We need a six-axis handling arm that feeds plasma cutting tables, complete with its own gripper for steel blanks. The buyer is a rental firm. Their units move site every few months, get programmed by whoever is around and are rarely cleaned, so assume hard use. The flange has to carry 210 kg, gripper included. Blanks run up to 150 kg and 1.0 x 1.5 m and travel flat, and they must stay held if the power drops. It picks from pallets 300 mm high and lays on tables 800 mm high, up to 2.4 m from the arm's centre, anywhere in a full circle. Rated speeds, base to flange: 120, 105, 110, 140, 140 and 220 degrees a second.

On the floor it may take 1.2 x 1.2 m. The water tables overflow, so keep gears and cables at least 400 mm up, and make it IP54. The whole thing stays under 1,600 kg and must lift on forks 125 x 50 mm that spread to 1.1 m centres. Tool flange to ISO 9409-1-125-6-M10. Our existing cabinet drives 200 V servos and stays a separate box, joined by plugs. A fitter must be able to change a motor or the whole cable set on site without taking the arm apart. The base, shoulder and elbow must not run past their travel, even if the controller fails.

We plan 4,000 a year and want parts and assembly under 25,000 euros without the cabinet. We have the usual machine-builder's shop: turning, moulding, welding, gear cutting, sheet work, grinding, printing and milling, with steady suppliers for forgings, extrusions, castings, springs, rubber and drives.

The designer's answer:

I call the axes J1 (base) to J6 (flange).

**Reaching both pallet and table**

1. *Lengths.* J2 sits 312 mm ahead of J1 and 670 mm above the base's face. The lower arm is 1,075 mm long. The forearm is 1,280 mm long and runs 225 mm above J3. With J2 at its limit of 76° forward, the wrist centre reaches 312 + 1,075 sin 76° + √(1,280² + 225²) = 2,655 mm. The tool hangs straight down there, so this is also the working reach.

2. *Open chain, no parallel link.* A link would bring J3's motor down to the shoulder. But its rod stands in the way when the forearm folds back, and it adds pivots that nobody will grease.

3. *A stand under the base.* Bolted to the floor, the base would have its connectors in the water. A welded stand of 100 x 100 x 8 tube lifts the mounting face to 490 mm. Its feet cover 1,000 x 1,000 mm.

**Holding 210 kg at full stretch**

4. *J3.* With the flange pointing forward, 210 kg counted at the flange acts 1.51 m from J3: 210 x 9.81 x 1.51 = 3,110 N m. A 150 kg blank at the magnets acts at 2.0 m and, with the gripper, asks about 3,500. Forearm and wrist, estimated at 110 kg, add about 1,100. The drive gives 5,000 N m. The claws that the gripper still needs, at up to 30 kg, would add 590 and overrun it by about 190, but only with the blank on edge, which the controller must bar. Carried flat, the full 210 kg and the forearm ask about 3,800.

5. *J2 needs a balancer.* At 76° forward, payload and arm together pull about 10,400 N m, twice what the same drive gives. Four nested springs in a can behind the shoulder pull 28 kN there on a 223 mm lever, which takes off 6,200. Over J2's range, with the forearm level, an estimated 4,200 to 4,950 N m remains, still to be tested. A gas cylinder would be lighter, but it loses pressure unnoticed on a rented machine.

6. *Wrist motors behind the elbow.* Each weighs 11.8 kg. At the wrist, three would add 35.4 x 9.81 x 1.28 = 445 N m to J3 and as much to J2, where the balancer leaves no reserve. So they stand on the elbow housing and drive three concentric shafts through the forearm.

7. *Two motor sizes.* J1 to J3 share a 30 N m servo and J4 to J6 one of 12 N m, both for 4,000 rpm. Cycloidal reducers with built-in main bearings carry each joint.

| Axis | Total ratio | Motor at rated speed, rpm | Rated N m |
|---|---|---|---|
| J1 | 176 | 3,520 | 4,400 |
| J2 | 218 | 3,815 | 5,000 |
| J3 | 218 | 3,997 | 5,000 |
| J4, J5 | 149.5 | 3,488 | 1,400 |
| J6 | 103.4 | 3,793 | 780 |

- J1 carries no weight about its axis, only inertia: about 2,600 kg m² at full stretch. Its 11,000 N m peak gives 4.2 rad/s², so full speed takes half a second.
- J4 and J5 see most when a blank is tipped on edge, 712 mm from J5. 150 kg plus the gripper would ask about 1,200 N m, and claws of 30 kg another 210, which takes the whole 1,400. Blanks travel flat, so this is an upper limit.
- J6's drive could turn the largest blank, 150 x (1.5² + 1.0²) / 12 = 41 kg m², at 19 rad/s². The grip on the blank sets a much lower limit.

**A full circle with stops and cables**

8. *J1 stop.* A pin against a fixed block stops short of a full turn by the width of both. Here the pin tips a swinging dog over, and the travel becomes 186.5° either way. J2 lands on rubber pads, and J3 has a striker between two stops.

9. *Cables up the middle.* A loop round the base would sweep the floor area. The J1 reducer is hollow, and five cables twist in a pipe of 78 mm bore. Outside J2 and J3 the harness runs in loops. The loop at J3 is 740 mm long and needs 700.

10. *Tool conduit.* It hangs free for 2,020 mm from the forearm to the gripper, and a spring-loaded slider pays out 450 more. The controller keeps J4 + J6 within ±400°, so that the conduit never takes both whole turns the same way.

**Gripping a blank that may be bent or dirty**

11. *Electro-permanent magnets.* Vacuum cups let go when the air fails and leak on slag. Four magnets of 1,800 N hold without current, 4.9 times the weight of a 150 kg blank. They float 25 mm on four sprung rods, which takes up errors in pile height.

**Fixing and lifting**

12. *Base bolts.* I allow 60 kN m for an emergency stop, to be tested. Eight M20 bolts at 324 mm radius see at most 60,000 / (4 x 0.324) = 46 kN. Tightened to 588 N m, each clamps with about 160 kN. They pass through the stand's pads into high nuts, because 20 mm of mild steel is a weak thread for 12.9 bolts.

13. *Fork pockets.* Four tubes on the turret, 179 x 84 mm inside and 975 mm between centres, take the forks. The right-hand pair stands off on 107 mm spacers. A quarter of the weight there pulls 15 kN on each M12 screw.

**Making it at 4,000 a year**

- *Base, turret, lower arm, elbow housing, wrist body, balancer can and lid:* ductile iron, sand cast. At this volume patterns pay, and closed, cored shapes need no welding. Most faces to be machined carry 3 mm of stock.
- *Forearm and tilt housing:* A356 aluminium, sand cast and treated to T6, because their weight counts against the payload. The forearm's tube sees about 12 MPa from payload and wrist at rest.
- *Gears:* 16MnCr5, case-hardened and ground. The bevel gears have straight teeth, which our mills can cut. They are lapped in pairs outside.
- *Shafts and pivot pins:* mostly 42CrMo4, turned and ground.
- *Stand:* sawn tube and laser-cut plate. The pads start at 25 mm and are faced to 20 in one plane after welding.
- *Brackets and covers:* mostly laser-cut steel sheet, bent and powder-coated.
- *Gripper plates:* 6061 aluminium.
- *Springs:* spring steel, coiled to our drawings.
- *Bought:* motors, reducers, bearings, seals, magnets, connectors, conduit holders and the harness.

**Assembly and service**

1. Weld, face and paint the stand. Bolt on the base.
2. Fit the J1 reducer with its cable pipe, the centre gear, turret and J1 motor.
3. Fit the J2 reducer, its motor and the lower arm. Build the balancer under a press and pin it in.
4. Fit the elbow with the J3 drive, then the forearm with its shafts, the wrist motors and the J4 reducer.
5. Build the bevel cartridge on the bench and press it into the wrist body. Add the tilt housing and the J5 and J6 drives.
6. Lay the harness in from above. Its connectors pass down the pipe one at a time and screw to the rear panel from inside.
7. Add dress pack and gripper.

Four screws and the plugs free any motor. Its brake goes with it, so the arm must be propped first. J2 and J3 must get lock pins for this that hold in whatever pose a dead motor leaves the arm, sized for its weight with a blank still on the magnets and for the balancer's pull; for a wrist motor the gripper must also rest on a pallet. The harness lies under saddles and covers and changes as one set.

**Check against the brief**

- 210 kg at the flange: missed at J2 by about 15 N m, as estimated, and to be tested. The 50 in hand are for a level forearm. Dipped 10°, it reaches 20 mm further: 210 x 9.81 x 0.02 = 41 more, and about 25 from its own weight. J2 needs a stronger balancer or reducer.
- Blanks held without power: met at rest on clean, thick plate, 7,200 N against 1,470, missed in full swing. At 120 degrees a second and 2.4 m a blank needs 2.09² x 2.4 = 10.5 m/s² of sideways hold, about 14.5 while J1 brakes at its peak, and at a friction of 0.15 a 150 kg one gets about 5.7. The 1,800 N needs testing on scaled and thin plate. The gripper must get claws that close by spring round the blank's edges and hold it even if the magnets slip. With the gripper's estimated 30 kg they have to fit in the 60 kg that the blank leaves, and they cost time at each pick. How they get under the top blank of a pile and reach the edges of every size has to be worked out.
- 2.4 m reach: met, 2,651 mm at the table and 2,589 at the pallet.
- Full circle: met, ±185°.
- Speeds: met by ratio, but J3 has no margin in motor speed.
- Floor area: met, 1,000 x 1,000 mm.
- Gears and cables above 400 mm: met at the stand, where the earth lead is lowest at about 460. Missed at the gripper, whose magnet leads dip to about 340 over a 300 mm pallet. The magnets are 68 mm tall, so any lead enters them below 400: is it enough for the buyer if magnets and leads are sealed against immersion?
- IP54: to be tested. Gaskets, O-rings and lip seals are there for it.
- Under 1,600 kg: met, 1,385 kg and up to 30 more for the claws, partly estimated.
- Forks: met for size. Balance with the arm folded is to be tested.
- Tool flange: met, six M10 on a 125 mm circle and an 80 mm pilot.
- Cabinet: met for 200 V motors and plugs at the base. J1 to J3 also need 30 A each (80 A peak), and the brakes 90 V: does your cabinet give both, and read these encoders? I need to know before we order motors.
- Site service: missed for the motors, as J2 and J3 can't be locked in every pose. A plain pin fits only at the angles of its holes, and how it locks between them has to be worked out. For the cable set it is to be tested, since the last connector has to pass four cables in the pipe.
- Stops: provided on all three axes; their strength is to be tested. At full speed J1 brings 2,600 x 2.09² / 2 = 5,700 J to a bare steel pin and dog, which need a buffer. J2's 5 mm pads and J3's bare striker have to be worked out likewise. The limit on J2 + J3 together is missed: only the controller keeps it, so it needs a stop.
- Hard use: not shown. The balancer needs regular grease, and its wear without any has to be worked out.
- 25,000 euros: not costed. Two motor sizes, one reducer for J2 and J3, the tube stand and straight bevel teeth serve it.

Weak spots, all still open:

- At a friction of 0.15 the magnets hold a 150 kg blank sideways only up to about 5.7 m/s². Against twisting they hold 0.15 x 5,730 x 0.06 = 52 N m, or 1.3 rad/s² on the largest blank. So heavy blanks need gentler moves than J1 and J6 can make.
- The tool conduit's loop is unguided and can tighten near the gripper. Each taught path needs one slow run. Its return spring may bow. Both need guides before release.
- Beyond about 95° of J5 the gripper's side arm can meet the forearm, so J5 needs a limit there in the controller.
- At full reach the balancer springs stand at 207 mm, close to their least working length. Their stress and fatigue life there must be worked out.
- With one floor anchor to a foot, an emergency stop could pull 47 kN on it. Each foot has three, so the worst placed sees about 60 x 0.636 / 1.99 = 19 kN, where 1.99 m² is the sum of all twelve anchors' squared distances from the tilting axis. As the floors are unknown, all twelve must be set at every site and pull-tested there, which lengthens each move.

The model that follows doesn't yet have the claws, the lock pins, the stronger balancer or reducer for J2, the buffer for J1, the stop for J2 + J3 together, or the guides for the tool conduit and its spring. I won't release the arm until all are in and tested. Your answer on the magnet leads is needed before we order magnets, and the one on the cabinet before we order motors, but they don't hold up the rest.

design.py (build123d, millimetres) builds the pieces and their assembly, and ends with product, the parts list, where each made piece names the folder of its shop programs. Its other words: bodies: what moves as one, the first standing still; joins: how the copies of a body hold; joints: a tree, each at 0 in the pose drawn; after: joints that move first; stops: copies that meet at the end of a range; loops: pins that close a linkage; couples: gears, screws, belts and cables; followers: pushed along until they touch; springs: their two ends; cables: drawn only; order: each copy with the way it comes from, and how far; show: about six seconds of the product at work; stands: false if it is held, hung or bolted down; mounted: what a wall, door or bench holds; pushed: stays until it is moved on; yearly: how many are made in a year; spec: the ratings, loads, sizes and flows of such a product; drives: what moves each axis; tools: tool points with their payload. Part 1 of 5:

FILE: design.py
"""Each link is built in its own frame, x forward, y to the robot's left and z up while the lower arm
stands upright and the forearm lies level. Round pieces are built along z."""
import math
from collections import defaultdict, namedtuple
from functools import cache

from build123d import *


# ---------------------------------------------------------------- kinds of size
# A side is the way a face looks ("+Y"), a level or floor its place along that axis, a spot the other two coordinates.
# Corners are (a, b, radius); circles are (a, b, radius) with a belt laid round them; steps are (diameter, up to z).
Facing = namedtuple("Facing", "name side floor")
Seat = namedtuple("Seat", "name side floor d height at fit island", defaults=((0, 0), False, 0))
BackFace = namedtuple("BackFace", "name side level d island")
Undercut = namedtuple("Undercut", "name side floor d height at")
LineBore = namedtuple("LineBore", "name side floor d height cored at", defaults=((0, 0),))
Holes = namedtuple("Holes", "name side level spots d depth kind sunk fine", defaults=("drill", 0, 0))
DowelSlot = namedtuple("DowelSlot", "name side level at width length depth")
EdgeBreak = namedtuple("EdgeBreak", "name side level")
Turned = namedtuple("Turned", "start outer inner keyseats spline", defaults=((), (), None))
Spline = namedtuple("Spline", "module teeth neck start end")
Gear = namedtuple("Gear", "module teeth start end blank key")
Mitre = namedtuple("Mitre", "module teeth front back hub bore key")
Key = namedtuple("Key", "width height length in_shaft in_hub")
Sheet = namedtuple("Sheet", "t corners holes flaps tapped", defaults=((), (), ()))
Flap = namedtuple("Flap", "edge angle length holes then", defaults=((), None))
Coil = namedtuple("Coil", "wire outer coils free fitted hand", defaults=("right",))
Motor = namedtuple("Motor", "square corner flange pilot circle screw shaft reach shoulder key stator brake cap_d cap socket plug")
Reducer = namedtuple("Reducer", "case carrier drive case_holes carrier_holes")
Clamp = namedtuple("Clamp", "bore outer foot flare ear", defaults=(0, False))
Breakout = namedtuple("Breakout", "box outlets")


def polar(radius, angle, at=(0, 0)):
    return at[0] + radius * math.cos(math.radians(angle)), at[1] + radius * math.sin(math.radians(angle))


def ring(circle, count, first=0, at=(0, 0)):
    return [polar(circle / 2, first + 360 * k / count, at) for k in range(count)]


def arcs(circle, groups, pitch, at=(0, 0)):
    """Spots on a bolt circle in groups (middle angle, count), pitch degrees apart."""
    return [polar(circle / 2, mid + (k - (n - 1) / 2) * pitch, at) for mid, n in groups for k in range(n)]


def grid(along, across):
    return [(a, b) for a in along for b in across]


def oblong(a0, a1, b0, b1, radius=0):
    return [(a0, b0, radius), (a1, b0, radius), (a1, b1, radius), (a0, b1, radius)]


def ridged(a0, a1, b0, b1, radius, ridge=0):
    """An oblong whose sides at a0 and a1 fall away by two degrees from a parting at b = ridge."""
    low, high = (abs(b - ridge) * math.tan(math.radians(2)) for b in (b0, b1))
    return [(a0 + low, b0, radius), (a1 - low, b0, radius), (a1, ridge, 0), (a1 - high, b1, radius), (a0 + high, b1, radius), (a0, ridge, 0)]


def sector(inner, outer, first, last, radius, at=(0, 0)):
    return [(*polar(r, angle, at), radius) for r, angle in ((inner, first), (outer, first), (outer, last), (inner, last))]


def sized(spots, d):
    return [(a, b, d) for a, b in spots]


# ---------------------------------------------------------------- axes and pose
SHOULDER = (312, 670)  # J2 ahead of J1 and above the mounting face
ARM_LENGTH = 1075
FOREARM_RISE = 225
FOREARM_LENGTH = 1280
FLANGE_REACH = 215
POSE = dict(J1=-4, J2=-23, J3=30, J4=0, J5=83, J6=-15)  # J2, J3 and J5 count forward and down, from the link before
LIMITS = dict(J1=(-185, 185), J2=(-60, 76), J3=(-180, 79), J4=(-360, 360), J5=(-125, 125), J6=(-360, 360))
SPEEDS = dict(J1=120, J2=105, J3=110, J4=140, J5=140, J6=220)
PAYLOAD = 210

# ---------------------------------------------------------------- fits and standard parts
STOCK, DRAFT, LEAST_DRAFT, LEAD_IN, EDGE_BREAK = 3, 1.5, 1, 0.5, 0.4
K5, PRESS, BOND, SLIP, RUN = 0.01, 0.02, 0.02, 0.04, 0.1  # on the diameter: bearing seat, press, bonded, slip and running fit
PRESSURE_ANGLE, BACKLASH, MITRE_BACKLASH, SPLINE_PLAY = 20, 0.04, 0.06, 0.04  # off each gear, so a mesh has 0.04 modules of play
PITCH = {4: 0.7, 5: 0.8, 6: 1, 8: 1.25, 10: 1.5, 12: 1.75, 16: 2, 20: 2.5, 24: 3}
CLEAR = {4: 4.5, 5: 5.5, 6: 6.6, 8: 9, 10: 11, 12: 13.5, 16: 17.5, 20: 24}
COUNTERBORE = {5.5: 10, 6.6: 11, 9: 14, 11: 17, 13.5: 20, 17.5: 26, 24: 25}
CAP_HEAD = {4: (7, 3), 5: (8.5, 4), 6: (10, 5), 8: (13, 6), 10: (16, 8), 12: (18, 10), 16: (24, 14), 20: (30, 17)}
NUTS = {8: (13, 6.8), 20: (30, 18), 24: (36, 21.5)}
WASHERS = {10: (10.5, 30, 2.5), 20: (21, 37, 3)}
KEY_5, KEY_6 = Key(5, 5, 14, 3, 2.3), Key(6, 6, 14, 3.5, 2.8)  # DIN 6885 A
KEY_8, KEY_10 = Key(8, 7, 25, 4, 3.3), Key(10, 8, 50, 5, 3.3)
HARD_WASHER = (13, 24, 2.5)  # ISO 7089, 300 HV
BASE_WASHER, BASE_NUT = (21, 37, 4), (30, 20.3)  # EN 14399-6, 300 HV; ISO 4033, class 12
# All have C3 clearance, of which the pressed ring takes 9 um. Between two shafts the outer ring is bonded, clear of any shrunk hub
BEARINGS = {"6802": (15, 24, 5), "6205": (25, 52, 15), "6006": (30, 55, 13), "6807": (35, 47, 7), "6007": (35, 62, 14),
            "6011": (55, 90, 18), "6812": (60, 78, 10), "6820": (100, 125, 13)}
OPEN_BEARINGS = ("6205", "6006", "6007", "6812")  # the wrist's grease passes through these
NEEDLE_BEARINGS = {"HK1516": (15, 21, 16, 20), "HK2016": (20, 26, 16, 26)}  # bore, outside, width, needles; C 10.1 and 12.3 kN
NEEDLE, CUP_WALL = 2, 1
THRUST_CAGE, THRUST_WASHER, IDLER_WASHER = (15, 28, 2), (15, 28, 1), (20, 35, 1)  # AXK 1528, AS 1528, AS 2035
CIRCLIPS = {52: (55, 2, 4.7, 6.7), 62: (65, 2, 5.5, 7.3), 90: (93.5, 3, 7.6, 8.6)}  # DIN 472: groove, thickness, width, lug
SHIM, SHIMS = 0.5, {15: 26, 35: 45}  # one behind each mitre gear, picked to set its backlash
PLUGS, PLUG_TAPER, PLUG_HEAD = {12: (1.5, 10, 6), 8: (1, 8, 4)}, 1 / 16, (17, 8)  # DIN 906: pitch, length, socket
NIPPLE_D, NIPPLE_THREAD, NIPPLE_HEXAGON = 6, 5.5, (7, 3)  # DIN 71412 A
NIPPLE_HEAD = [(3, 3), (2.45, 4.4), (2.45, 5.8), (3.25, 6.8), (3.25, 7.9), (1.6, 10.5)]
EARTH_SCREW, TOOTHED_WASHER, LUG, LUG_TUBE = (6, 8), (6.4, 11, 0.7), (6.4, 10, 1.7), (5.5, 10, 18)  # DIN 6798 A; a lug for 6 mm2
SQUEEZE = 0.8  # of a flat gasket's thickness
GROOVES = {2: (1.5, 2.7), 3: (2.3, 4)}  # depth and width for each cord: squeezed by a quarter


def below(side, level, depth):
    return level + (-depth if side[0] == "+" else depth)


def shrunk(d):
    """The bore of a hub that goes on warm, over the same diameter as a bearing."""
    return d - (0.03 if d > 20 else 0.015)


def groove(side, level, bore, cord=3):
    """The groove for an O-ring in a face."""
    depth, width = GROOVES[cord]
    return Seat("O-ring groove", side, below(side, level, depth), bore + 2 * width, depth, island=bore)


def circlip_groove(side, level, bore, at=(0, 0)):
    """The groove in a bore for the circlip that lies on a level."""
    d, thick, *_ = CIRCLIPS[bore]
    return Undercut("circlip groove", side, level, d, thick + 0.15, at)


def dowel_slot(side, level, at, dowel):
    """Beside a spigot a dowel only clocks the piece: it fits between the flanks of a slot that points at the spigot's axis."""
    d, length = dowel
    return DowelSlot("dowel slot", side, level, at, d + SLIP, d + 2, length / 2 + 0.3)


def spline_d(spline, modules):
    """The diameter so many modules outside a spline's pitch circle."""
    return spline.module * (spline.teeth + 2 * modules)


def pitch_of(holes):
    return holes.fine or PITCH[holes.d]


def plug_thread(side, level, spots, depth, d=12):
    """The fine thread in which a taper plug binds."""
    return Holes("grease port", side, level, spots, d, depth, "tap", fine=PLUGS[d][0])


def grease_port(side, level, at, length, d=12):
    """A plug's thread, and the way from it to the gears."""
    return [plug_thread(side, level, [at], PLUGS[d][1] + 4, d), Holes("grease way", side, level, [at], d - 2, length)]


def nipple_port(side, level, at, length, way=3):
    """A grease nipple's thread, and the way from it to the bush."""
    return [Holes("grease nipple", side, level, [at], NIPPLE_D, 8, "tap"), Holes("grease way", side, level, [at], way, length)]


def earth_point(side, level, spots, depth=9):
    """Threads for one protective conductor each, in faces that are left bare."""
    return Holes("earth point", side, level, spots, EARTH_SCREW[0], depth, "tap")


# ---------------------------------------------------------------- stand
STAND_WIDTH, STAND_HEIGHT, STAND_PLATE = 790, 490, 20
TUBE, TUBE_RADIUS = 100, 12
TUBE_WALL = 8
TUBE_VENT = Holes("weld vent", "-X", -TUBE / 2, [(0, 0)], 5, TUBE_WALL)
LEG_AT, LEG_LENGTH, RAIL_LENGTH = (STAND_WIDTH - TUBE) / 2, STAND_HEIGHT - 2 * STAND_PLATE, STAND_WIDTH - 2 * TUBE
RAIL_LEVELS = (80, STAND_HEIGHT - STAND_PLATE - TUBE / 2)
ANCHORS_AT, ANCHOR_HEIGHT = [(450, 450), (455, 295), (295, 455)], 70
CORNER_BOLTS = [(255, 200), (200, 255)]
FOOT = Sheet(STAND_PLATE, oblong(255, 500, 255, 500, 20), sized(ANCHORS_AT, 22))
PAD_EARTH = earth_point("-Z", 0, [(280, 172)], STAND_PLATE)
# The four pads are cut from thicker plate, and faced to one plane after welding
PAD_PLATE, PAD_SEAT = 25, Facing("seat", "+Z", STAND_PLATE)
PAD = Sheet(PAD_PLATE, oblong(155, STAND_WIDTH / 2, 155, STAND_WIDTH / 2, TUBE_RADIUS),
            sized([(LEG_AT, LEG_AT), (360, 280), (280, 360), *CORNER_BOLTS], 22), tapped=sized(PAD_EARTH.spots, PAD_EARTH.d))
GUSSET = Sheet(15, [(0, 0, 0), (100, 0, 0), (100, 12, 0), (12, 100, 0), (0, 100, 0)])

# ---------------------------------------------------------------- motors: AC servos with brake and absolute encoder
MAIN_MOTOR = Motor(174, 230, 18, 114.3, 200, 12, 35, 79, 8, KEY_10, 215, 280, 100, 48, 22, 32)
WRIST_MOTOR = Motor(130, 164, 12, 110, 145, 8, 24, 40, 6, KEY_8, 125, 170, 80, 36, 10, 23)
MOTOR_PILOT, MOTOR_SOCKET, SOCKET_THREAD, SIGNAL_SOCKET = 4, (36, 40), 7, 16
ANGLE_PLUG, PLUG_TURNS = (28, 40), {"J4": 0, "J5": 45, "J6": 75}  # the wrist motors' power leads lie close, to pass the lower arm
WRIST_SOCKET = ("+X", WRIST_MOTOR.square / 2 + WRIST_MOTOR.socket, (0, MOTOR_SOCKET[1] / 2 - WRIST_MOTOR.stator))


def motor_mount(name, motor, side, level, at, depth):
    """Recess for the O-ring, seat for the pilot, and blind threads."""
    recess, width = GROOVES[2]
    return [Seat(f"{name} O-ring recess", side, below(side, level, recess), motor.pilot + 2 * width, recess, at),
            Seat(f"{name} motor seat", side, below(side, level, depth), motor.pilot, depth - recess, at, True),
            Holes(f"{name} motor screws", side, level, ring(motor.circle, 4, 45, at), motor.screw, {12: 21, 8: 10}[motor.screw], "tap")]


# ---------------------------------------------------------------- base
BASE_THICK, BASE_TOP, BASE_REAR = 30, 185, -430
BASE_PLATE = [(325, -240, 15), (325, 240, 15), (270, 305, 15), (-270, 305, 15),
              (-325, 240, 15), (-325, -240, 15), (-270, -305, 15), (270, -305, 15)]
BASE_CONE = [(0, 20, 0), (300, 20, 0), (300, 29, 0), (282, 36, 25), (232, 145, 30), (230, BASE_TOP + STOCK, 0), (0, BASE_TOP + STOCK, 0)]
BASE_LEDGE, LEDGE_TOP, LEDGE_R = 11, 27, 248  # the bottom cover lies under this ledge, with its screw heads above the mounting face
BASE_ROOM = [(0, -10, 0), (274, -10, 0), (273, BASE_LEDGE - STOCK, 0), (LEDGE_R, BASE_LEDGE - STOCK, 0), (LEDGE_R, LEDGE_TOP, 3), (269, LEDGE_TOP + 1, 3),
             (221, 138, 15), (70, 138, 10), (68, 200, 0), (0, 200, 0)]
BASE_BOX, BASE_BOX_TOP = oblong(BASE_REAR - 20, -300, -256, 256, 12), 208
BASE_TUNNEL, BASE_TUNNEL_TOP = oblong(-315, -150, -122, 122, 10), 150
BASE_PAD, BASE_PAD_TOP = oblong(-115, 115, -286, -150, 14), 176
BOX_ROOM, TUNNEL_ROOM, BOX_FLOOR = oblong(-236, 236, 19, 190, 15), oblong(-108, 108, 14, 138, 16), -315
PAD_ROOM = oblong(-98, 98, -270, -150, 12)
FRONT_PAD, FRONT_PAD_TOP = oblong(260, 318, -70, 70, 10), 37
BASE_PLUG_BOSS = (250, (0, 155), 22)
J1_SEAT, J1_CARRIER_SPOTS, J1_DRAIN = 180, ring(240, 12, 15), (0, 125)
BASE_BOLTS = Holes("anchor bolts", "+Z", BASE_THICK, [(a * i, b * j) for a, b in CORNER_BOLTS for i, j in grid((1, -1), (1, -1))], CLEAR[20], BASE_THICK)
BASE_SPOT = BASE_THICK - 2
BOX_TAPS = [Holes("equipment screws", side, way * 254, grid([-377], (79, 139)), 12, 20, "tap") for side, way in (("+Y", 1), ("-Y", -1))]
BOX_TAP_PAD, BOX_TAP_PAD_Y = oblong(-395, -359, 61, 157, 12), (240, 222)
# J1 stop: a pin under the turret tips a dog over in its pocket, and is stopped by it at 186.5 degrees either way
STOP_RADIUS, DOG_PIVOT, DOG_SWING, DOG_THICK, DOG_PLAY = 255, (0, 90), 21, 20, 1
DOG_HUB, DOG_WAIST, DOG_NOSE, DOG_PIN = (0, 0, 22), (0, 90, 32), (0, 188, 15), (20, 70)
DOG, DOG_BORE = [DOG_HUB, DOG_WAIST, DOG_NOSE, DOG_WAIST], [(0, 0, DOG_PIN[0] + 0.5)]
DOG_POCKET = [(*DOG_PIVOT, DOG_HUB[2] + 4), *[(*polar(up, 90 + way * DOG_SWING, DOG_PIVOT), r) for way in (-1, 1) for _, up, r in (DOG_NOSE, DOG_WAIST)[::way]]]
DOG_WALL, DOG_WALL_Y = 16, (-290, -214)
DOG_HOLES = [Holes("dog pin", "-Y", -284, [DOG_PIVOT], DOG_PIN[0], DOG_PIN[1] + 1, "ream"), Holes("drain", "-Y", -285, [(0, 68.5)], 8, 22)]
STOP_PIN, STOP_PIN_AT = Turned(262, [(38, 297), (34 + 2 * PRESS, 350)]), (0, STOP_RADIUS)
STOP_PIN_BOSS = [(0, 297, 0), (28.5, 297, 0), (27, 362, 5), (0, 362, 0)]
PANEL_SCREWS = Holes("panel screws", "-X", BASE_REAR, grid((-225, -75, 75, 225), (10, 199)), 6, 14, "tap")
BOTTOM_SCREWS, BOTTOM_R = Holes("cover screws", "-Z", BASE_LEDGE, ring(520, 16, 11.25), 6, 10, "tap"), 271
BOTTOM_COVER = Sheet(2, oblong(-BOTTOM_R, BOTTOM_R, -BOTTOM_R, BOTTOM_R, BOTTOM_R), sized(BOTTOM_SCREWS.spots, CLEAR[6]))
BOTTOM_GASKET = BOTTOM_COVER._replace(holes=[*BOTTOM_COVER.holes, (0, 0, 2 * LEDGE_R)])
BOX_EARTH, FOOT_EARTH = earth_point("-X", BOX_FLOOR - 15, [(190, 60)]), earth_point("-Z", 0, [(-280, -125)])
BASE_CUTS = [
    BASE_BOLTS,
    Facing("mounting face", "-Z", 0), Seat("cover seat", "-Z", BASE_LEDGE, 550, BASE_LEDGE), BOTTOM_SCREWS, FOOT_EARTH,
    Facing("panel face", "-X", BASE_REAR), Seat("earth face", "-X", BOX_EARTH.level, 44, STOCK + 1, BOX_EARTH.spots[0]), BOX_EARTH,
    Seat("top face", "+Z", BASE_TOP, 470, STOCK + 1),
    Seat("J1 carrier seat", "+Z", J1_SEAT, 300, BASE_TOP - J1_SEAT, fit=True),
    *[Seat("bolt spot face", "+Z", BASE_SPOT, 42, 6, at) for at in BASE_BOLTS.spots],
    Holes("J1 carrier screws", "+Z", J1_SEAT, J1_CARRIER_SPOTS, 16, 29, "tap"),
    PANEL_SCREWS, *BOX_TAPS, *DOG_HOLES,
    Seat("grease well", "+Z", J1_SEAT - 31, 20, 31, J1_DRAIN), *grease_port("+Y", *BASE_PLUG_BOSS[:2], BASE_PLUG_BOSS[0] - J1_DRAIN[1]),
    EdgeBreak("mounting face", "-Z", 0), EdgeBreak("panel face", "-X", BASE_REAR), EdgeBreak("top face", "+Z", BASE_TOP)]
# Connectors for motor power, encoders and tool, and the encoders' backup cells. The connectors are part of the harness:
# 44 x 44 end on, they pass the cable pipe one after another, and are screwed to the panel from inside
PANEL_MID, UNIT_FLANGE, CONNECTOR_AT, CONNECTOR, CONNECTOR_PITCH = 95, 4, (-104, 104), (36, 90, 28), 116
POWER_AT, POWER_CONNECTOR, POWER_PITCH = (-52, 0, 52), (36, 112, 28), 130
BATTERY_AT, BATTERY_BOX, BATTERY_PITCH, CELL = -180, (78, 78, 72), 104, (34, 61.5)
CELL_SPOTS, LID_SCREWS = grid((-18, 18), (-18, 18)), Holes("lid screws", "+Z", 16, ring(64, 2), 4, 10, "tap")
PANEL_PORTS = [*[(y, CONNECTOR, CONNECTOR_PITCH) for y in CONNECTOR_AT], *[(y, POWER_CONNECTOR, POWER_PITCH) for y in POWER_AT],
               (BATTERY_AT, BATTERY_BOX, BATTERY_PITCH)]
PORT_SCREWS = [(y, PANEL_MID + way * pitch / 2) for y, _, pitch in PANEL_PORTS for way in (1, -1)]
PANEL_WINDOWS = [oblong(y - w / 2 - 0.5, y + w / 2 + 0.5, PANEL_MID - h / 2 - 0.5, PANEL_MID + h / 2 + 0.5, 3) for y, (w, h, _), _ in PANEL_PORTS]
PANEL_GASKET = Sheet(2, oblong(-246, 246, 2, 207, 8), sized(PANEL_SCREWS.spots, CLEAR[6]))
PANEL_INSIDE = BASE_REAR - SQUEEZE * PANEL_GASKET.t
PANEL_EARTH = earth_point("+X", PANEL_INSIDE, grid([205], (145, 128, 111, 60)))
PANEL = PANEL_GASKET._replace(t=5, tapped=sized(PORT_SCREWS, 5) + sized(PANEL_EARTH.spots, PANEL_EARTH.d))
PANEL_CUTS = [EdgeBreak("outside", "-Z", 0), EdgeBreak("inside", "+Z", PANEL.t)]

# ---------------------------------------------------------------- J1 drive
DECK_UNDER, DECK_SPOT, DECK_FLOOR, DECK_TOP, DOME_TOP, J1_MOTOR_FACE = 297, 321, 324, 346, 400, 410
J1_CASE_SPOTS = [polar(210, a) for a in (45, 60, 75, 90, 105, 120, 135, 150, 165, 195, 210, 225, 237, 303, 315)]
J1_SUNK_SPOTS, J1_SUNK_HEADS = [polar(210, a) for a in (252, 288)], J1_MOTOR_FACE - 13  # under the motor
PIPE_HOLES = Holes("pipe screws", "-Z", 172, ring(106, 4, 45), CLEAR[6], 8)
CENTRE_GEAR_HOLES = Holes("gear screws", "+Z", 356, ring(130, 6), CLEAR[8], 34)
J1_REDUCER = Reducer(
    Turned(190, [(456, DECK_UNDER), (380 - SLIP, 303)]),
    Turned(J1_SEAT, [(300 - SLIP, 189), (340, 215), (360, 275), (340, 303)], [(90, 196), (116, 303)]),
    Turned(196.1, [(116 - RUN, 303.1), (150, 322), (104 - SLIP, 326)], [(94, 326)]),
    [Holes("turret screws", "+Z", DECK_UNDER, J1_CASE_SPOTS + J1_SUNK_SPOTS, 12, 24, "tap"), groove("+Z", DECK_UNDER, 390)],
    [Holes("base screws", "+Z", 303, J1_CARRIER_SPOTS, CLEAR[16], 123, sunk=38), Holes("pipe screws", "-Z", J1_SEAT, PIPE_HOLES.spots, 6, 10, "tap"),
     Holes("grease way", "+Z", 303, [J1_DRAIN], 10, 123), groove("-Z", J1_SEAT, 275), groove("-Z", J1_SEAT, 150), groove("-Z", J1_SEAT, 90, 2)])
J1_DRIVE_HOLES = Holes("gear screws", "+Z", 322, CENTRE_GEAR_HOLES.spots, 8, 14, "tap")
J1_POCKETS, J1_POCKET, J1_POCKET_FLOOR = 18, [(-32, 226, 3), (32, 226, 3), (17, 266, 6), (-17, 266, 6)], 208
CABLE_PIPE = Turned(PIPE_HOLES.level, [(120, J1_SEAT), (90 - SLIP, 412)], [(78, 412)])
# A cap on the turret covers the pipe's mouth, and a split grommet in it closes round each cable
PIPE_CAP = Turned(DOME_TOP, [(166, 408), (104, 424)], [(92, 414), (78, 424)])
PIPE_CAP_CUTS = [Holes("cap screws", "-Z", DOME_TOP, ring(152, 3, 90), CLEAR[6], 8), groove("-Z", DOME_TOP, 130)]
PIPE_GROMMET = Turned(414, [(78, 424), (90, 428)])
IN_PIPE = {"encoders": (-24, -9), "tool": (-25, 8), "J1 and J4": (-4, -22), "J2 and J5": (20, 0), "J3 and J6": (-4, 22)}
GEAR_ROOM_TOP, J1_BEARING_AT, J1_SEAL = 368, 373, (90, 125, 13)
SEAL_SECTION = [(0.93, 0), (1, 0.1), (1, 0.9), (0.93, 1), (0.72, 1), (0.72, 0.28), (0.36, 0.28), (0.43, 0.8), (0.28, 0.95), (0, 0.72), (0.25, 0.28), (0.26, 0)]
CENTRE_GEAR = Gear(2.5, 96, 331, 356, Turned(322, [(150, 331), (245, 356), (106, J1_BEARING_AT), (100 + PRESS, 386)], [(104, 327), (94, 386)]), None)
J1_PINION = Gear(2.5, 30, 52, 80, Turned(8, [(56, 52), (80, 80)], [(35, 80)]), KEY_10)
J1_MOTOR_AT = (0, -CENTRE_GEAR.module * (CENTRE_GEAR.teeth + J1_PINION.teeth) / 2)

# ---------------------------------------------------------------- J2 and J3 drive, from the motor's face
J2_MOTOR_FACE, J3_MOTOR_FACE = 0, 70
MAIN_NOSE, MAIN_FLANGE, MAIN_HEADS, MAIN_OUTPUT = 45, 70, 105, 185
MAIN_CASE_CIRCLE, MAIN_CARRIER_RING = (304, 16, 11.25), (216, [(25, 11), (145, 11), (265, 11)], 10)
MAIN_REDUCER = Reducer(
    Turned(MAIN_NOSE, [(284 - SLIP, MAIN_FLANGE), (325, MAIN_HEADS), (284, 165)]),
    Turned(44, [(230, 60), (250, 150), (240 - SLIP, MAIN_OUTPUT)], [(56 + RUN, 95.1), (36 + RUN, MAIN_OUTPUT)]),
    Turned(8, [(56, 95), (36, 160)], [(35, 80), (CLEAR[12], 160)]),
    [Holes("case screws", "+Z", MAIN_HEADS, ring(*MAIN_CASE_CIRCLE), CLEAR[12], MAIN_HEADS - MAIN_FLANGE), groove("-Z", MAIN_NOSE, 262)],
    [Holes("arm screws", "+Z", MAIN_OUTPUT, [(x, -z) for x, z in arcs(*MAIN_CARRIER_RING)], 12, 26, "tap"), groove("+Z", MAIN_OUTPUT, 190)])
BARREL_R = 179


def main_room(face, rim):
    """The cored room of a barrel that takes a main reducer, with a print at each end."""
    return [(0, face - 30, 0), (52, face - 30, 0), (54, face + 32, 0), (125.5, face + 32, 5), (126, face + MAIN_NOSE + STOCK, 0), (138.5, face + MAIN_NOSE + STOCK, 0),
            (139, face + MAIN_FLANGE + STOCK, 0), (161, face + MAIN_FLANGE + STOCK, 0), (162, rim + STOCK, 0), (158, rim + 28, 0), (0, rim + 28, 0)]


def main_cuts(name, face, rim, at):
    return [Seat(f"{name} barrel rim", "+Y", rim, 2 * BARREL_R + 6, STOCK + 1, at),
            Seat(f"{name} reducer face", "+Y", face + MAIN_FLANGE, 330, rim - face - MAIN_FLANGE, at),
            Seat(f"{name} reducer seat", "+Y", face + MAIN_NOSE - RUN, 284, MAIN_FLANGE - MAIN_NOSE + RUN, at, True),
            Holes(f"{name} case screws", "+Y", face + MAIN_FLANGE, ring(*MAIN_CASE_CIRCLE, at), 12, 24, "tap"),
            Seat(f"{name} motor face", "-Y", face, 236, 22, at),
            *motor_mount(name, MAIN_MOTOR, "-Y", face, at, 34), *grease_port("-Y", face, polar(104, 180, at), 34)]


# ---------------------------------------------------------------- balancer, from its trunnions, x toward the rod's eye
TRUNNION, BALANCER_Y = (-300, 630), 187
CRANK = 225
CRANK_AT = polar(CRANK, 180 + math.degrees(math.atan2(SHOULDER[1] - TRUNNION[1], SHOULDER[0] - TRUNNION[0])))
CAN_REAR, CAN_MOUTH, CAN_FRONT, CAN_BOSS, CHEEK_FACE = -195, 265, 290, 160, 203
CAN_SKIN = [(0, CAN_REAR - STOCK, 0), (60, CAN_REAR - STOCK, 0), (125, -192, 25), (148, -160, 25), (148, 215, 10),
            (151, 225, 10), (151, CAN_MOUTH + STOCK, 0), (0, CAN_MOUTH + STOCK, 0)]
CAN_ROOM = [(0, -210, 0), (35, -210, 0), (35, -179, 0), (115, -179, 15), (134, -153, 15), (134, 215, 0), (130, 235, 0), (130, 280, 0), (0, 280, 0)]
CAN_BOSS_R, CAN_SPIGOT, LID_PLAY = 42, 266, 0.25
# The three pivots are hardened and ground pins in greased bronze bushes, behind seals: 18 MPa at full reach, where they bear 40
PIVOT_D, PIVOT_SEAT, TRUNNION_BUSH, EYE_BUSH, PIVOT_SEAL = 40, 44, 20, 40, (40, 47, 4)
BUSH_HOLES, BUSH_END = (4, 8, 10), CAN_BOSS - PIVOT_SEAL[2]  # grease holes: diameter, number in a row, pitch of the rows
CAN_NIPPLES, CAN_NIPPLE_FACE = grid([0], [way * (BUSH_END - BUSH_HOLES[2] / 2) for way in (1, -1)]), -50
CAN_SCREWS = Holes("front plate screws", "+X", CAN_MOUTH, ring(283, 12, 15), 8, 18, "tap")
CAP_SCREWS = Holes("cap screws", "-X", CAN_REAR, ring(92, 4, 45), 6, 11, "tap")
CAN_CUTS = [
    Facing("mouth", "+X", CAN_MOUTH), Seat("front plate seat", "+X", CAN_MOUTH - 8, CAN_SPIGOT, 8, fit=True), CAN_SCREWS,
    Facing("cap face", "-X", CAN_REAR), CAP_SCREWS,
    *[cut for side, way in (("+Y", 1), ("-Y", -1)) for cut in (
        Facing("trunnion face", side, way * CAN_BOSS), Seat("seal seat", side, way * BUSH_END, *PIVOT_SEAL[1:], fit=True),
        Seat("bush seat", side, way * (BUSH_END - 26), PIVOT_SEAT, 26, fit=True))],
    *[cut for at in CAN_NIPPLES for cut in nipple_port("-Z", CAN_NIPPLE_FACE, at, 29)]]
CAN_CAP = Sheet(3, oblong(-56, 56, -56, 56, 56), sized(CAP_SCREWS.spots, CLEAR[6]))
LID_FACE, SPRING_SEAT, SPRING_GROOVE, GUIDE_D, ROD_D = CAN_MOUTH - 6, CAN_MOUTH + 8, 6, 58, 45
LID_D, LID_RIM = 299, EdgeBreak("front face", "+X", CAN_FRONT)
LID_SKIN = [(26, 240, 0), (33, 230, 0), (44, 230, 4), (46, LID_FACE - STOCK, 5), (LID_D / 2, LID_FACE - STOCK, 0), (LID_D / 2 - 1, CAN_FRONT + STOCK, 4), (27.5, CAN_FRONT + STOCK, 0)]
GUIDE_SCREWS = Holes("bush screws", "+X", CAN_FRONT, ring(76, 4, 45), 6, 14, "tap")
LID_CUTS = [
    Holes("can screws", "+X", CAN_FRONT + STOCK, CAN_SCREWS.spots, CLEAR[8], 40),
    Facing("front face", "+X", CAN_FRONT), Seat("bush seat", "+X", 234, GUIDE_D, CAN_FRONT - 234, fit=True), GUIDE_SCREWS,
    Seat("inner face", "-X", LID_FACE, 310, 8, island=104), Seat("spigot", "-X", CAN_MOUTH, 310, 6, fit=True, island=CAN_SPIGOT - LID_PLAY)]
GUIDE_FRONT, ROD_WIPER = CAN_FRONT + 18, (ROD_D, 53, 4)
GUIDE_BUSH = Turned(220, [(GUIDE_D - SLIP, CAN_FRONT), (92, GUIDE_FRONT)], [(ROD_D, GUIDE_FRONT - ROD_WIPER[2]), (ROD_WIPER[1], GUIDE_FRONT)])
GUIDE_HOLES = Holes("bush screws", "+Z", GUIDE_FRONT, GUIDE_SCREWS.spots, CLEAR[6], GUIDE_FRONT - CAN_FRONT, sunk=10)
GUIDE_GROOVE, GUIDE_PORT = Undercut("grease groove", "+Z", CAN_FRONT + 6, ROD_D + 3, 4, (0, 0)), nipple_port("+Y", 46, (0, CAN_FRONT + 8), 23)
# Rod, spring plate and eye, from the middle of the eye
ROD_THREAD, EYE_BACK, ROD_SHOULDER, EYE_WIDTH = 24, -78, -534, 48
ROD = Turned(ROD_SHOULDER - 46, [(ROD_THREAD, ROD_SHOULDER), (ROD_D - 0.06, EYE_BACK), (ROD_THREAD, -44)])
SPRING_PLATE = Turned(ROD_SHOULDER - 20, [(150, ROD_SHOULDER - 12), (254, ROD_SHOULDER + SPRING_GROOVE)], [(25, ROD_SHOULDER), (60, ROD_SHOULDER + SPRING_GROOVE)])
EYE = [(EYE_BACK, -24, 3), (-10, -40, 40), (40, -40, 39), (40, 40, 39), (-10, 40, 40), (EYE_BACK, 24, 3)]
EYE_CUTS = [*[Seat("seal seat", side, way * EYE_BUSH / 2, *PIVOT_SEAL[1:], fit=True) for side, way in (("+Y", 1), ("-Y", -1))],
            Seat("bush seat", "+Y", -EYE_BUSH / 2 - 0.5, PIVOT_SEAT, EYE_BUSH + 0.5, fit=True),
            Holes("rod thread", "-X", EYE_BACK, [(0, 0)], ROD_THREAD, 39, "tap", sunk=6)]
EYE_AT = polar(CRANK, math.degrees(math.atan2(CRANK_AT[1], CRANK_AT[0])) - POSE["J2"], SHOULDER)
ROD_OUT = math.dist(EYE_AT, TRUNNION)
SPRING_LENGTH = SPRING_SEAT - ROD_OUT - ROD_SHOULDER
# Nested 4 mm apart; 70 N/mm together, pulling 13 kN with the arm upright and 28 kN at full reach
# Tempered silicon-chrome bar, peened and preset, with ground ends
BALANCER_SPRINGS = {name: Coil(wire, outer, coils, free, SPRING_LENGTH, hand) for name, wire, outer, coils, free, hand in (
    ("Outer", 21, 254, 6, 625, "right"), ("Second", 18, 204, 7.5, 595, "left"), ("Third", 14, 160, 10, 640, "right"), ("Inner", 12, 124, 12.25, 565, "left"))}
LID_GROOVES, PLATE_GROOVES = ([Seat("spring groove", side, floor, coil.outer + 1, SPRING_GROOVE + STOCK + 1, island=coil.outer - 2 * coil.wire - 1)
                               for coil in BALANCER_SPRINGS.values()] for side, floor in (("-X", SPRING_SEAT), ("+Z", ROD_SHOULDER)))
LID_RECESS = Seat("spring recess", "-X", SPRING_SEAT - SPRING_GROOVE, BALANCER_SPRINGS["Outer"].outer + 4, SPRING_SEAT - SPRING_GROOVE - LID_FACE + STOCK + 1,
                  island=LID_GROOVES[-1].island)
TRUNNION_PIN = Turned(135, [(PIVOT_D - SLIP, CAN_BOSS + 0.2), (50 - SLIP, CHEEK_FACE), (90, CHEEK_FACE + 8)])
TRUNNION_HOLES = Holes("pin screws", "+Z", CHEEK_FACE + 8, ring(71, 6), CLEAR[6], 8)
TRUNNION_PULLER = Holes("puller threads", "+Z", CHEEK_FACE + 8, ring(26, 2, 90), 8, 14, "tap")
EARS, EAR_FACE = ((133, 161), (213, 243)), 240
CRANK_PIN = Turned(134, [(PIVOT_D - SLIP, EAR_FACE), (76, EAR_FACE + 8)])
CRANK_HOLES = Holes("pin screws", "+Z", EAR_FACE + 8, ring(60, 4, 45), CLEAR[6], 8)
CRANK_PORT = [*nipple_port("+Z", CRANK_HOLES.level, (0, 0), 57, 5),
              Holes("grease way", "-X", -PIVOT_D / 2, [(0, BALANCER_Y + BUSH_HOLES[2] / 2)], 3, 18)]  # it opens on the unloaded side

# ---------------------------------------------------------------- turret
TURRET_LEFT, TURRET_RIGHT, TURRET_RIM = BALANCER_Y + CHEEK_FACE, -283, 103
DECK = [(0, 0, 271), (125, 300, -50), (55, 385, 17), (-273, 385, 17), (-268, -267, 22), (50, -267, 22)]
DECK_RECESS = [(0, 0, 246), (125, 300, -74), (15, 308, 25), (-243, 308, 25), (-243, -225, 25), (20, -225, 25)]
DOME = [(0, 310, 0), (150, 310, 0), (146, DOME_TOP + STOCK, 22), (0, DOME_TOP + STOCK, 0)]
GEAR_ROOM = [(0, 280, 0), (188, 280, 0), (187, 304, 0), (130, 304, 0), (128, GEAR_ROOM_TOP, 5), (59.5, GEAR_ROOM_TOP, 0), (58, 440, 0), (0, 440, 0)]
J1_BOSS = oblong(-94, 94, -252, -64, 22)
PINION_FLOOR = 322  # it covers the J1 spigot and O-ring
PINION_ROOM = [(0, 280, 0), (21, 280, 0), (20, PINION_FLOOR, 0), (54, PINION_FLOOR, 5), (51.5, 440, 0), (0, 440, 0)]
DECK_LEDGE, DECK_LEDGE_TOP = [(66, 226, 10), (130, 226, 10), (114, 345, 25), (66, 385, 10)], 322
DECK_TAPS = Holes("equipment screws", "+Z", DECK_TOP, grid([x + 25 * k for x in (-167.5, 107.5) for k in range(3)], [-225]), 12, 20, "tap")
DECK_PADS = [oblong(x - 40, x + 40, -262, -194, 12) for x, _ in DECK_TAPS.spots[1::3]]
ZERO_PAD, ZERO_PAD_Y = sector(170, 184, 40, 50, 2, SHOULDER), (30, 0)
J1_BOSS_POCKET, J1_BOSS_POCKET_TOP = oblong(-56, 46, -250, -219, 14), 366
BARREL_PARTING = 26  # between the two cores that form column and barrel
COLUMN = [(310, ridged(123, 270, -100, 100, 40)), (350, ridged(128, 298, -95, 88, 24)), (430, ridged(148, 308, -88, 72, 22)),
          (490, ridged(158, 320, -74, 80, 22, BARREL_PARTING)), (545, ridged(163, 328, -16, 94, 22, BARREL_PARTING))]
COLUMN_POCKET, COLUMN_POCKET_FLOOR = oblong(-42, 24, 340, 438, 26), 200
COLUMN_ROOM = [(328, ridged(159, 259, -72, 66, 20)), (430, ridged(169, 285, -66, 50, 16)), (505, ridged(183, 291, -30, 64, 16))]
BACK_RIB, BACK_RIB_Y = [(60, 395, 0), (190, 395, 0), (190, 700, 0), (142, 700, 0), (128, 500, 120)], (22, -12)
TURRET_BARREL = [(0, -STOCK, 0), (116, -STOCK, 0), (119, -20, 0), (BARREL_R, -20, 10), (BARREL_R + 1.5, BARREL_PARTING, 0),
                 (BARREL_R, TURRET_RIM + STOCK, 0), (0, TURRET_RIM + STOCK, 0)]
STOP_Y, STOP_ANGLE, REAR_STOP_ANGLE, STOP_PAD_AT = (20, 78), -30, 134, 208
FRONT_STOP = [(*polar(150, STOP_ANGLE, SHOULDER), 0), (300, 520, 0), (300, 470, 0), (515, 522, 10), (*polar(250, STOP_ANGLE, SHOULDER), 8)]
REAR_STOP = [(*polar(150, REAR_STOP_ANGLE, SHOULDER), 0), (*polar(245, REAR_STOP_ANGLE, SHOULDER), 8), (*polar(245, 141, SHOULDER), 8), (*polar(160, 168, SHOULDER), 0)]
STOP_PAD = Sheet(5, oblong(-22, 22, -23, 23, 4))
LEFT_CHEEK = [(*TRUNNION, 54), (-370, 430, -80), (-274, 330, 12), (56, 330, 12), (46, 440, 20), (-100, 540, -80)]
RIGHT_CHEEK = [(*TRUNNION, 54), (-370, 430, -80), (-276, 325, 10), (-110, 325, 10), (-100, 385, 10)]
CHEEK_INNER, CHEEK_OUTER = CAN_BOSS - 3, CHEEK_FACE + 9  # at the deck's underside; draft takes 6 off each face up to the trunnion
RIGHT_RAIL, RAIL_TOP = oblong(-284, 66, -287, -248, 10), 385
POCKET_X, POCKET_Z, POCKET_PITCH = (8, -220), 345, 50
POCKET_SPOTS = [(x + way * POCKET_PITCH / 2, POCKET_Z) for x in POCKET_X for way in (1, -1)]
SHELF_AT, BRACKET_PITCH = (-185, 432), 44
JUNCTION_SCREWS = Holes("junction bracket screws", "+Z", RAIL_TOP - STOCK, [(-255, -268), (-175, -268)], 8, 16, "tap")
SADDLE_PITCH, SADDLE_REACH = 70, 80
DECK_CLAMP_AT, DECK_CLAMP_TURN = (66, 289), 16
DECK_CLAMP_SCREWS = Holes("harness clamp screws", "+Z", DECK_TOP, ring(SADDLE_PITCH, 2, DECK_CLAMP_TURN + 90, DECK_CLAMP_AT), 8, 16, "tap")
TURRET_SCREWS = Holes("J1 case screws", "-Z", DECK_UNDER - STOCK, J1_CASE_SPOTS, CLEAR[12], DECK_FLOOR - DECK_UNDER + STOCK)
TURRET_SPOT_FACES = Holes("spot faces", "+Z", DECK_TOP, J1_CASE_SPOTS, 26, DECK_TOP - DECK_SPOT, "spot")

TURRET_CUTS = [
    TURRET_SCREWS, TURRET_SCREWS._replace(spots=J1_SUNK_SPOTS, depth=J1_SUNK_HEADS - TURRET_SCREWS.level), TURRET_SPOT_FACES,
    Facing("underside", "-Z", DECK_UNDER), Seat("J1 case seat", "-Z", 307, 380, 10, fit=True),
    Seat("stop pin seat", "-Z", DECK_UNDER + 55, 34, 55, STOP_PIN_AT, True),
    Seat("J1 motor face", "+Z", J1_MOTOR_FACE, 260, STOCK + 1, J1_MOTOR_AT),
    *[Seat("screw pocket", "+Z", J1_SUNK_HEADS, COUNTERBORE[CLEAR[12]], J1_MOTOR_FACE - J1_SUNK_HEADS, at) for at in J1_SUNK_SPOTS],
    *motor_mount("J1", MAIN_MOTOR, "+Z", J1_MOTOR_FACE, J1_MOTOR_AT, 6), *grease_port("+Z", DOME_TOP + STOCK, (75, 65), 38),
    Seat("cap seat", "+Z", DOME_TOP, PIPE_CAP.outer[0][0] + 0.3, 40), Holes("cap screws", "+Z", DOME_TOP, PIPE_CAP_CUTS[0].spots, 6, 14, "tap"),
    Seat("bearing and seal seat", "+Z", J1_BEARING_AT - 0.5, J1_SEAL[1], DOME_TOP - J1_BEARING_AT + 0.5, fit=True),
    Seat("junction bracket face", "+Z", JUNCTION_SCREWS.level, 150, STOCK + 1, (-215, -268)),
    JUNCTION_SCREWS, DECK_CLAMP_SCREWS, DECK_TAPS, Holes("equipment screws", "+Y", TURRET_LEFT, grid((16, -24), [420]), 12, 20, "tap"),
    Facing("left face", "+Y", TURRET_LEFT), Facing("right face", "-Y", TURRET_RIGHT),
    *main_cuts("J2", J2_MOTOR_FACE, TURRET_RIM, SHOULDER),
    Seat("trunnion face", "-Y", BALANCER_Y - CHEEK_FACE, 96, STOCK + 2, TRUNNION),
    *[cut for side, way in (("+Y", 1), ("-Y", -1)) for cut in (
        Seat("trunnion seat", side, BALANCER_Y + way * (CHEEK_INNER - 1), 50, CHEEK_FACE - CHEEK_INNER + 1, TRUNNION, True),
        Holes("trunnion screws", side, BALANCER_Y + way * CHEEK_FACE, ring(71, 6, 0, TRUNNION), 6, 14, "tap"))],
    Holes("fork pocket screws", "+Y", TURRET_LEFT, POCKET_SPOTS, 12, 22, "tap"),
    Holes("fork pocket screws", "-Y", TURRET_RIGHT, POCKET_SPOTS, 12, 22, "tap"),
    Holes("conduit bracket screws", "+Y", TURRET_LEFT, ring(BRACKET_PITCH, 2, 0, SHELF_AT), 8, 16, "tap"),
    EdgeBreak("underside", "-Z", DECK_UNDER), EdgeBreak("left face", "+Y", TURRET_LEFT), EdgeBreak("J2 barrel rim", "+Y", TURRET_RIM),
    EdgeBreak("J1 motor face", "+Z", J1_MOTOR_FACE), EdgeBreak("junction bracket face", "+Z", JUNCTION_SCREWS.level), EdgeBreak("right face", "-Y", TURRET_RIGHT)]
POCKET, POCKET_WALL, POCKET_RADIUS, POCKET_SLOT = (195, 100, 120), 8, 16, (86, 40)
FORK_SPACER = (90, 45, TURRET_LEFT + TURRET_RIGHT)
POCKET_HOLES = Holes("screws", "-Y", -POCKET[0] / 2, ring(POCKET_PITCH, 2), CLEAR[12], POCKET_WALL)
SPACER_HOLES = Holes("screws", "-Z", 0, ring(POCKET_PITCH, 2), CLEAR[12], FORK_SPACER[2])
JUNCTION_RISE = 281
JUNCTION_BRACKET = Sheet(5, oblong(-60, 60, -16, 20), sized(ring(80, 2), CLEAR[8]), [Flap(2, 90, 340, sized(ring(96, 2, 0, (0, JUNCTION_RISE)), CLEAR[6]))])
JUNCTION_FACE = JUNCTION_BRACKET.corners[2][1] + 2 * JUNCTION_BRACKET.t
JUNCTION_CUTS = [EdgeBreak("back", "-Y", JUNCTION_FACE - JUNCTION_BRACKET.t), EdgeBreak("face", "+Y", JUNCTION_FACE), EdgeBreak("toe", "-Y", JUNCTION_BRACKET.corners[0][1])]
HARNESS_D, TRUNK_D, MAIN_LEAD, WRIST_LEAD, SIGNAL_LEAD, NOZZLE = 30, 22, 16, 12, 7, (2, 6)
TURRET_BREAKOUT = Breakout((116, 90, 50), {
    "encoders": ("+Z", (-38, 20), 14), "tool": ("+Z", (-38, -22), 12),
    "J1 and J4": ("+Z", (18, 20), TRUNK_D), "J2 and J5": ("+Z", (34, -22), TRUNK_D), "J3 and J6": ("+Z", (-2, -22), TRUNK_D),
    "arm": ("+Y", (-20, 25), HARNESS_D), "dress pack": ("-X", (-22, 23), 12), "J1 power": ("-X", (28, 33), MAIN_LEAD), "J1 signal": ("+X", (-27, 33), SIGNAL_LEAD),
    "J2 power": ("+Y", (40, 23), MAIN_LEAD), "J2 signal": ("+X", (28, 16), SIGNAL_LEAD)})

# ---------------------------------------------------------------- lower arm, from J2
ELBOW_AT = (0, ARM_LENGTH)
ARM_FACES, ARM_PARTING, ARM_OUTER, BOSS_FACE = (107, 190), 220, 318, 326
ARM_SIDE = [(0, 0, 179), (-395, 300, 600), (-5, 850, 200), (*ELBOW_AT, 168), (-360, 760, -300), (-260, 290, -200)]
ARM_FRONT = [(93, -200, 0), (268, -200, 0), (268, -10, 300), (ARM_OUTER, 200, 300), (ARM_OUTER, 900, 500), (305, 1260, 0),
             (180, 1260, 0), (180, 900, 200), (188, 810, 200), (158, 600, 900), (93, 250, 500)]
ARM_EDGE = 13
ARM_ROOM = [(105, oblong(-50, 178, 112, 236, 12)), (196, oblong(-50, 184, 111, 256, 14)), (310, oblong(-48, 193, 116, 305, 16)), (600, oblong(-49, 189, 169, 305, 16)),
            (800, oblong(-51, 185, 196, 305, 16)), (908, oblong(-78, 176, 198, 303, 16)), (985, oblong(-100, 166, 199, 300, 12))]
ARM_HUBS = (178, 162)
DISH_FLOORS = (222, 282)
LOWER_DISH = [(0, DISH_FLOORS[0] + STOCK, 0), (128, DISH_FLOORS[0] + STOCK, 8), (156, 262, 30), (166, 330, 0), (0, 330, 0)]
UPPER_DISH = [(0, DISH_FLOORS[1] + STOCK, 0), (128, DISH_FLOORS[1] + STOCK, 6), (146, 330, 0), (0, 330, 0)]
DISH_SCOOP = [(270, oblong(-50, 135, 10, 130, 50)), (325, oblong(-40, 178, 10, 236, 50))]
ARM_SKIRT = [(0, 80, 0), (166, 80, 0), (165, 124, 4), (161, 212, 12), (134, 212, 10), (131, 172, 0), (117, 172, 0), (117, MAIN_OUTPUT - STOCK, 0), (92, MAIN_OUTPUT - STOCK, 0),
             (88, 200, 8), (0, 200, 0)]
ARM_HOOD = [(0, 170, 0), (149, 170, 0), (147, 242, 6), (117, 242, 0), (117, 252, 0), (92, 252, 0), (88, 264, 6), (0, 264, 0)]
CHANNEL_X, CHANNEL_FLOOR = 72, 284
CHANNEL = [(CHANNEL_FLOOR, oblong(44, 100, 440, 700, 20)), (ARM_OUTER + 12, oblong(32, 112, 350, 830, 30))]
CHANNEL_WALL = [(CHANNEL_FLOOR - 12, oblong(33, 111, 425, 715, 28)), (ARM_OUTER, oblong(22, 122, 345, 840, 36))]
CORE_HOLES, CORE_HOLE_D = [((55, 305), 340), ((70, 780), 235)], 60
ARM_STOP_BACK = REAR_STOP_ANGLE + LIMITS["J2"][0] - 2.5  # this flank lands on the rear stop's pad a degree beyond the range
ARM_STOP, ARM_STOP_Y = [(*polar(188, 48), 3), (*polar(272, 48), 8), (*polar(272, 62), 8), (*polar(236, ARM_STOP_BACK), 8), (*polar(188, ARM_STOP_BACK), 3)], (35, 130)
STRIKER_FACES, OVERRUN = (-5, 14), 2  # the elbow's striker meets a stop on the arm so many degrees beyond each end of the range
J3_ENDS = (STRIKER_FACES[0] - LIMITS["J3"][1] - OVERRUN, STRIKER_FACES[1] - LIMITS["J3"][0] + OVERRUN)
J3_STOP = sector(220, 252, J3_ENDS[0] - 16, J3_ENDS[0], 3, ELBOW_AT)
J3_BACK_STOP = [(sector(inner, 214, J3_ENDS[1], J3_ENDS[1] + 18, 4, ELBOW_AT), y) for inner, y in ((150, 228), (150, 194), (186, 155))]  # both halves of its ear, and its finger
J3_STOP_Y, ARM_ZERO_PAD = (151, 200), (250, 272, 9, (166, -15))
ARM_EAR = [(*CRANK_AT, 44), (-140, -85, 10), (-150, 65, 10)]
COVER_SCREWS = Holes("cover screws", "+Y", BOSS_FACE, grid((CHANNEL_X - 58, CHANNEL_X + 58), (471, 668)), 8, 13, "tap")
CLAMP_PLATES = [((0, 252), 180), ((48, 866), 0)]  # between its two screws, and its turn
ARM_BRACKET_AT = (156, 776)
ARM_SCREWS = Holes("clamp and bracket screws", "+Y", BOSS_FACE, [s for at, _ in CLAMP_PLATES for s in ring(SADDLE_PITCH, 2, 0, at)]
                   + ring(BRACKET_PITCH, 2, 90, ARM_BRACKET_AT) + [(128, 250), (128, 345)], 8, 15, "tap")
ARM_BOSS_R, ARM_PLUGS = 14, [(DISH_FLOORS[0] + STOCK, (6, 68)), (DISH_FLOORS[1], (-10, ARM_LENGTH - 64))]
ARM_RINGS = [Holes(f"{name} carrier screws", "+Y", floor + STOCK, arcs(*MAIN_CARRIER_RING, at), CLEAR[12], floor + 2 * STOCK - face - MAIN_OUTPUT)
             for name, floor, face, at in zip(("J2", "J3"), DISH_FLOORS, (J2_MOTOR_FACE, J3_MOTOR_FACE), ((0, 0), ELBOW_AT))]
ARM_CUTS = [
    *ARM_RINGS,
    Seat("J2 rim", "-Y", ARM_FACES[0], 364, 16), Seat("J2 carrier seat", "-Y", J2_MOTOR_FACE + MAIN_OUTPUT, 240, 13, fit=True),
    Seat("J3 rim", "-Y", ARM_FACES[1], 364, 12, ELBOW_AT), Seat("J3 carrier seat", "-Y", J3_MOTOR_FACE + MAIN_OUTPUT, 240, 13, ELBOW_AT, True),
    Seat("J2 screw face", "+Y", DISH_FLOORS[0], 244, STOCK + 1, island=176), Seat("J3 screw face", "+Y", DISH_FLOORS[1], 244, STOCK + 1, ELBOW_AT),
    Facing("bosses", "+Y", BOSS_FACE), COVER_SCREWS, ARM_SCREWS,
    Seat("crank pin face", "+Y", EAR_FACE, 80, STOCK + 1, CRANK_AT), Seat("crank pin seat", "+Y", EARS[0][0] - 1, PIVOT_D, EAR_FACE - EARS[0][0] + 1, CRANK_AT, True),
    Holes("crank pin screws", "+Y", EAR_FACE, ring(60, 4, 45, CRANK_AT), 6, 14, "tap"),
    *[plug_thread("+Y", level, [at], 30) for level, at in ARM_PLUGS],
    EdgeBreak("bosses", "+Y", BOSS_FACE), EdgeBreak("J2 rim", "-Y", ARM_FACES[0]), EdgeBreak("J3 rim", "-Y", ARM_FACES[1])]
ARM_COVER = Sheet(3, oblong(CHANNEL_X - 74, CHANNEL_X + 74, 453, 686, 8), sized(COVER_SCREWS.spots, CLEAR[8]))
CLAMP_PLATE = Sheet(6, oblong(-47, 47, -14, SADDLE_REACH + 28, 6), sized(ring(SADDLE_PITCH, 2), CLEAR[8]) + sized(grid((-27, 27), (22, 44)), 7),
                    tapped=sized(ring(SADDLE_PITCH, 2, 0, (0, SADDLE_REACH)), 6))
SADDLE_HEIGHT = 36
SADDLE = Sheet(2, oblong(-16, 16, -22, 22), flaps=[Flap(edge, -90, SADDLE_HEIGHT - 6, then=Flap(0, 90, 23, [(0, 13, CLEAR[6])])) for edge in (1, 3)])

# ---------------------------------------------------------------- wrist drive, along the forearm from J3
WRIST_MOTOR_FACE, GEARBOX_FACE, FOREARM_BEARING_AT, FOREARM_HEADS, FOREARM_END = 145, 252, 255, 270, 975
J6_GEAR = Gear(2, 49, 168, 186, Turned(168, [(102, 186)], [(shrunk(15), 186)]), KEY_5)
J5_GEAR = Gear(2, 69, 198, 216, Turned(198, [(142, 216)], [(shrunk(35), 216)]), KEY_6)
J4_GEAR = Gear(2, 69, 220, 238, Turned(220, [(142, 238), (72, 251), (66, FOREARM_BEARING_AT)], [(shrunk(55), FOREARM_BEARING_AT)]), KEY_6)
PINION_BORE = WRIST_MOTOR.shaft + 0.02  # 24 F6: it slides on over the key, so no press force goes through the motor's bearings
J4_PINION, J5_PINION, J6_PINION = [Gear(2, teeth, end - 20, end, Turned(6, [(38, end - 20), (2 * teeth + 4, end)], [(PINION_BORE, end)]), KEY_8)
                                   for teeth, end in ((24, 94), (24, 72), (27, 41))]
# A hardened cap on each pinion's end, at z = 0, bears the draw screw's whole preload, and so holds the pinion on the motor's shoulder
PINION_CAPS = {"J1": Turned(0, [(48, 5), (34, 10)], [(CLEAR[12], 10)]), "Long": Turned(-12, [(24 - RUN, 0), (34, 5)], [(CLEAR[8], 0), (14, 5)]),
               "J6": Turned(0, [(34, 9)], [(CLEAR[8], 3), (14, 9)])}
WRIST_STAGES = dict(J4=(J4_GEAR, J4_PINION, 44, 70), J5=(J5_GEAR, J5_PINION, 136, 50), J6=(J6_GEAR, J6_PINION, 243, 20))  # motor's bearing, screw
FOREARM_AT = (0, FOREARM_RISE)
WRIST_MOTORS_AT = {axis: polar(gear.module * (gear.teeth + pinion.teeth) / 2, angle, FOREARM_AT) for axis, (gear, pinion, angle, _) in WRIST_STAGES.items()}
# Each long shaft ends in an involute spline, with a neck behind it for the hob to run out
J4_SPLINE, J5_SPLINE, J6_SPLINE = Spline(1, 54, 918, 924, 952), Spline(1, 32, 1049, 1055, 1078), Spline(0.5, 27, 1081, 1086, 1101)
NECK_DEPTH, NECK_SLOPE, NECK_RADIUS = 1.5, 0.6, 0.8  # the depth counts in modules under the pitch circle
J4_SEAL, J4_SEAL_AT = (56, 72, 8), 902
# Except at the large mitre, no hub grips a tube where a bearing lies in it: the tube's end stands out of the hub, or is turned down inside it
J4_SHAFT = Turned(220, [(54, 236), (55 + K5, FOREARM_BEARING_AT + 18), (57, 896), (spline_d(J4_SPLINE, 1), J4_SPLINE.end)],
                  [(47 + BOND, 227), (43, 945), (47 + BOND, J4_SPLINE.end)], [(245, KEY_6)], J4_SPLINE)
J5_SHAFT = Turned(187, [(35 + K5, 227), (37, 945), (35 + K5, 955), (spline_d(J5_SPLINE, 1), J5_SPLINE.end)],
                  [(24 + BOND, 192), (21, 1073), (24 + BOND, J5_SPLINE.end)], [(208, KEY_6)], J5_SPLINE)
J6_SHAFT = Turned(168, [(15 + K5, 192), (17, 1073), (15 + K5, 1083), (spline_d(J6_SPLINE, 1), J6_SPLINE.end)], (), [(177, KEY_5)], J6_SPLINE)
J5_SLEEVE = Turned(1058, [(48, 1150)], [(spline_d(J5_SPLINE, -1), 1120), (shrunk(35), 1150)])
J6_SLEEVE = Turned(1085, [(26, 1119)], [(spline_d(J6_SPLINE, -1), 1102), (shrunk(15), 1119)])
NEEDLES_AT, THRUST_AT = 1225.5, 1242
J5_STUB = Turned(1120, [(34, 1132), (35 + K5, 1164), (39, 1212), (35 + K5, THRUST_AT)],
                 [(24 + BOND, 1125), (19, NEEDLES_AT), (21 - K5, THRUST_AT)], [(1141, KEY_6), (1234, KEY_6)])  # the mitre's hub closes the needle cup's seat to N6
J6_STUB = Turned(1102, [(15 + K5, 1125), (17, 1222), (15, 1263)], (), [(1111, KEY_5), (1254, KEY_5)])
J4_OUTPUT = 1045
# The cartridge is pressed into the wrist body on two ground lands, the front one close behind the mitres, and screwed by its flange
CARTRIDGE_SEATS, CARTRIDGE_FLANGE = (84, 78), 1055
CARTRIDGE = Turned(J4_OUTPUT + 0.5, [(116, CARTRIDGE_FLANGE), (CARTRIDGE_SEATS[0] + 2 * PRESS, 1073), (76, 1190), (CARTRIDGE_SEATS[1] + 2 * PRESS, 1210), (76, 1226)],
                   [(64, 1148), (62, 1164), (56, 1212), (62, 1226)])
CARTRIDGE_SCREWS = Holes("cartridge screws", "-Z", CARTRIDGE.start, ring(102, 6), CLEAR[5], CARTRIDGE_FLANGE - CARTRIDGE.start, sunk=5.5)
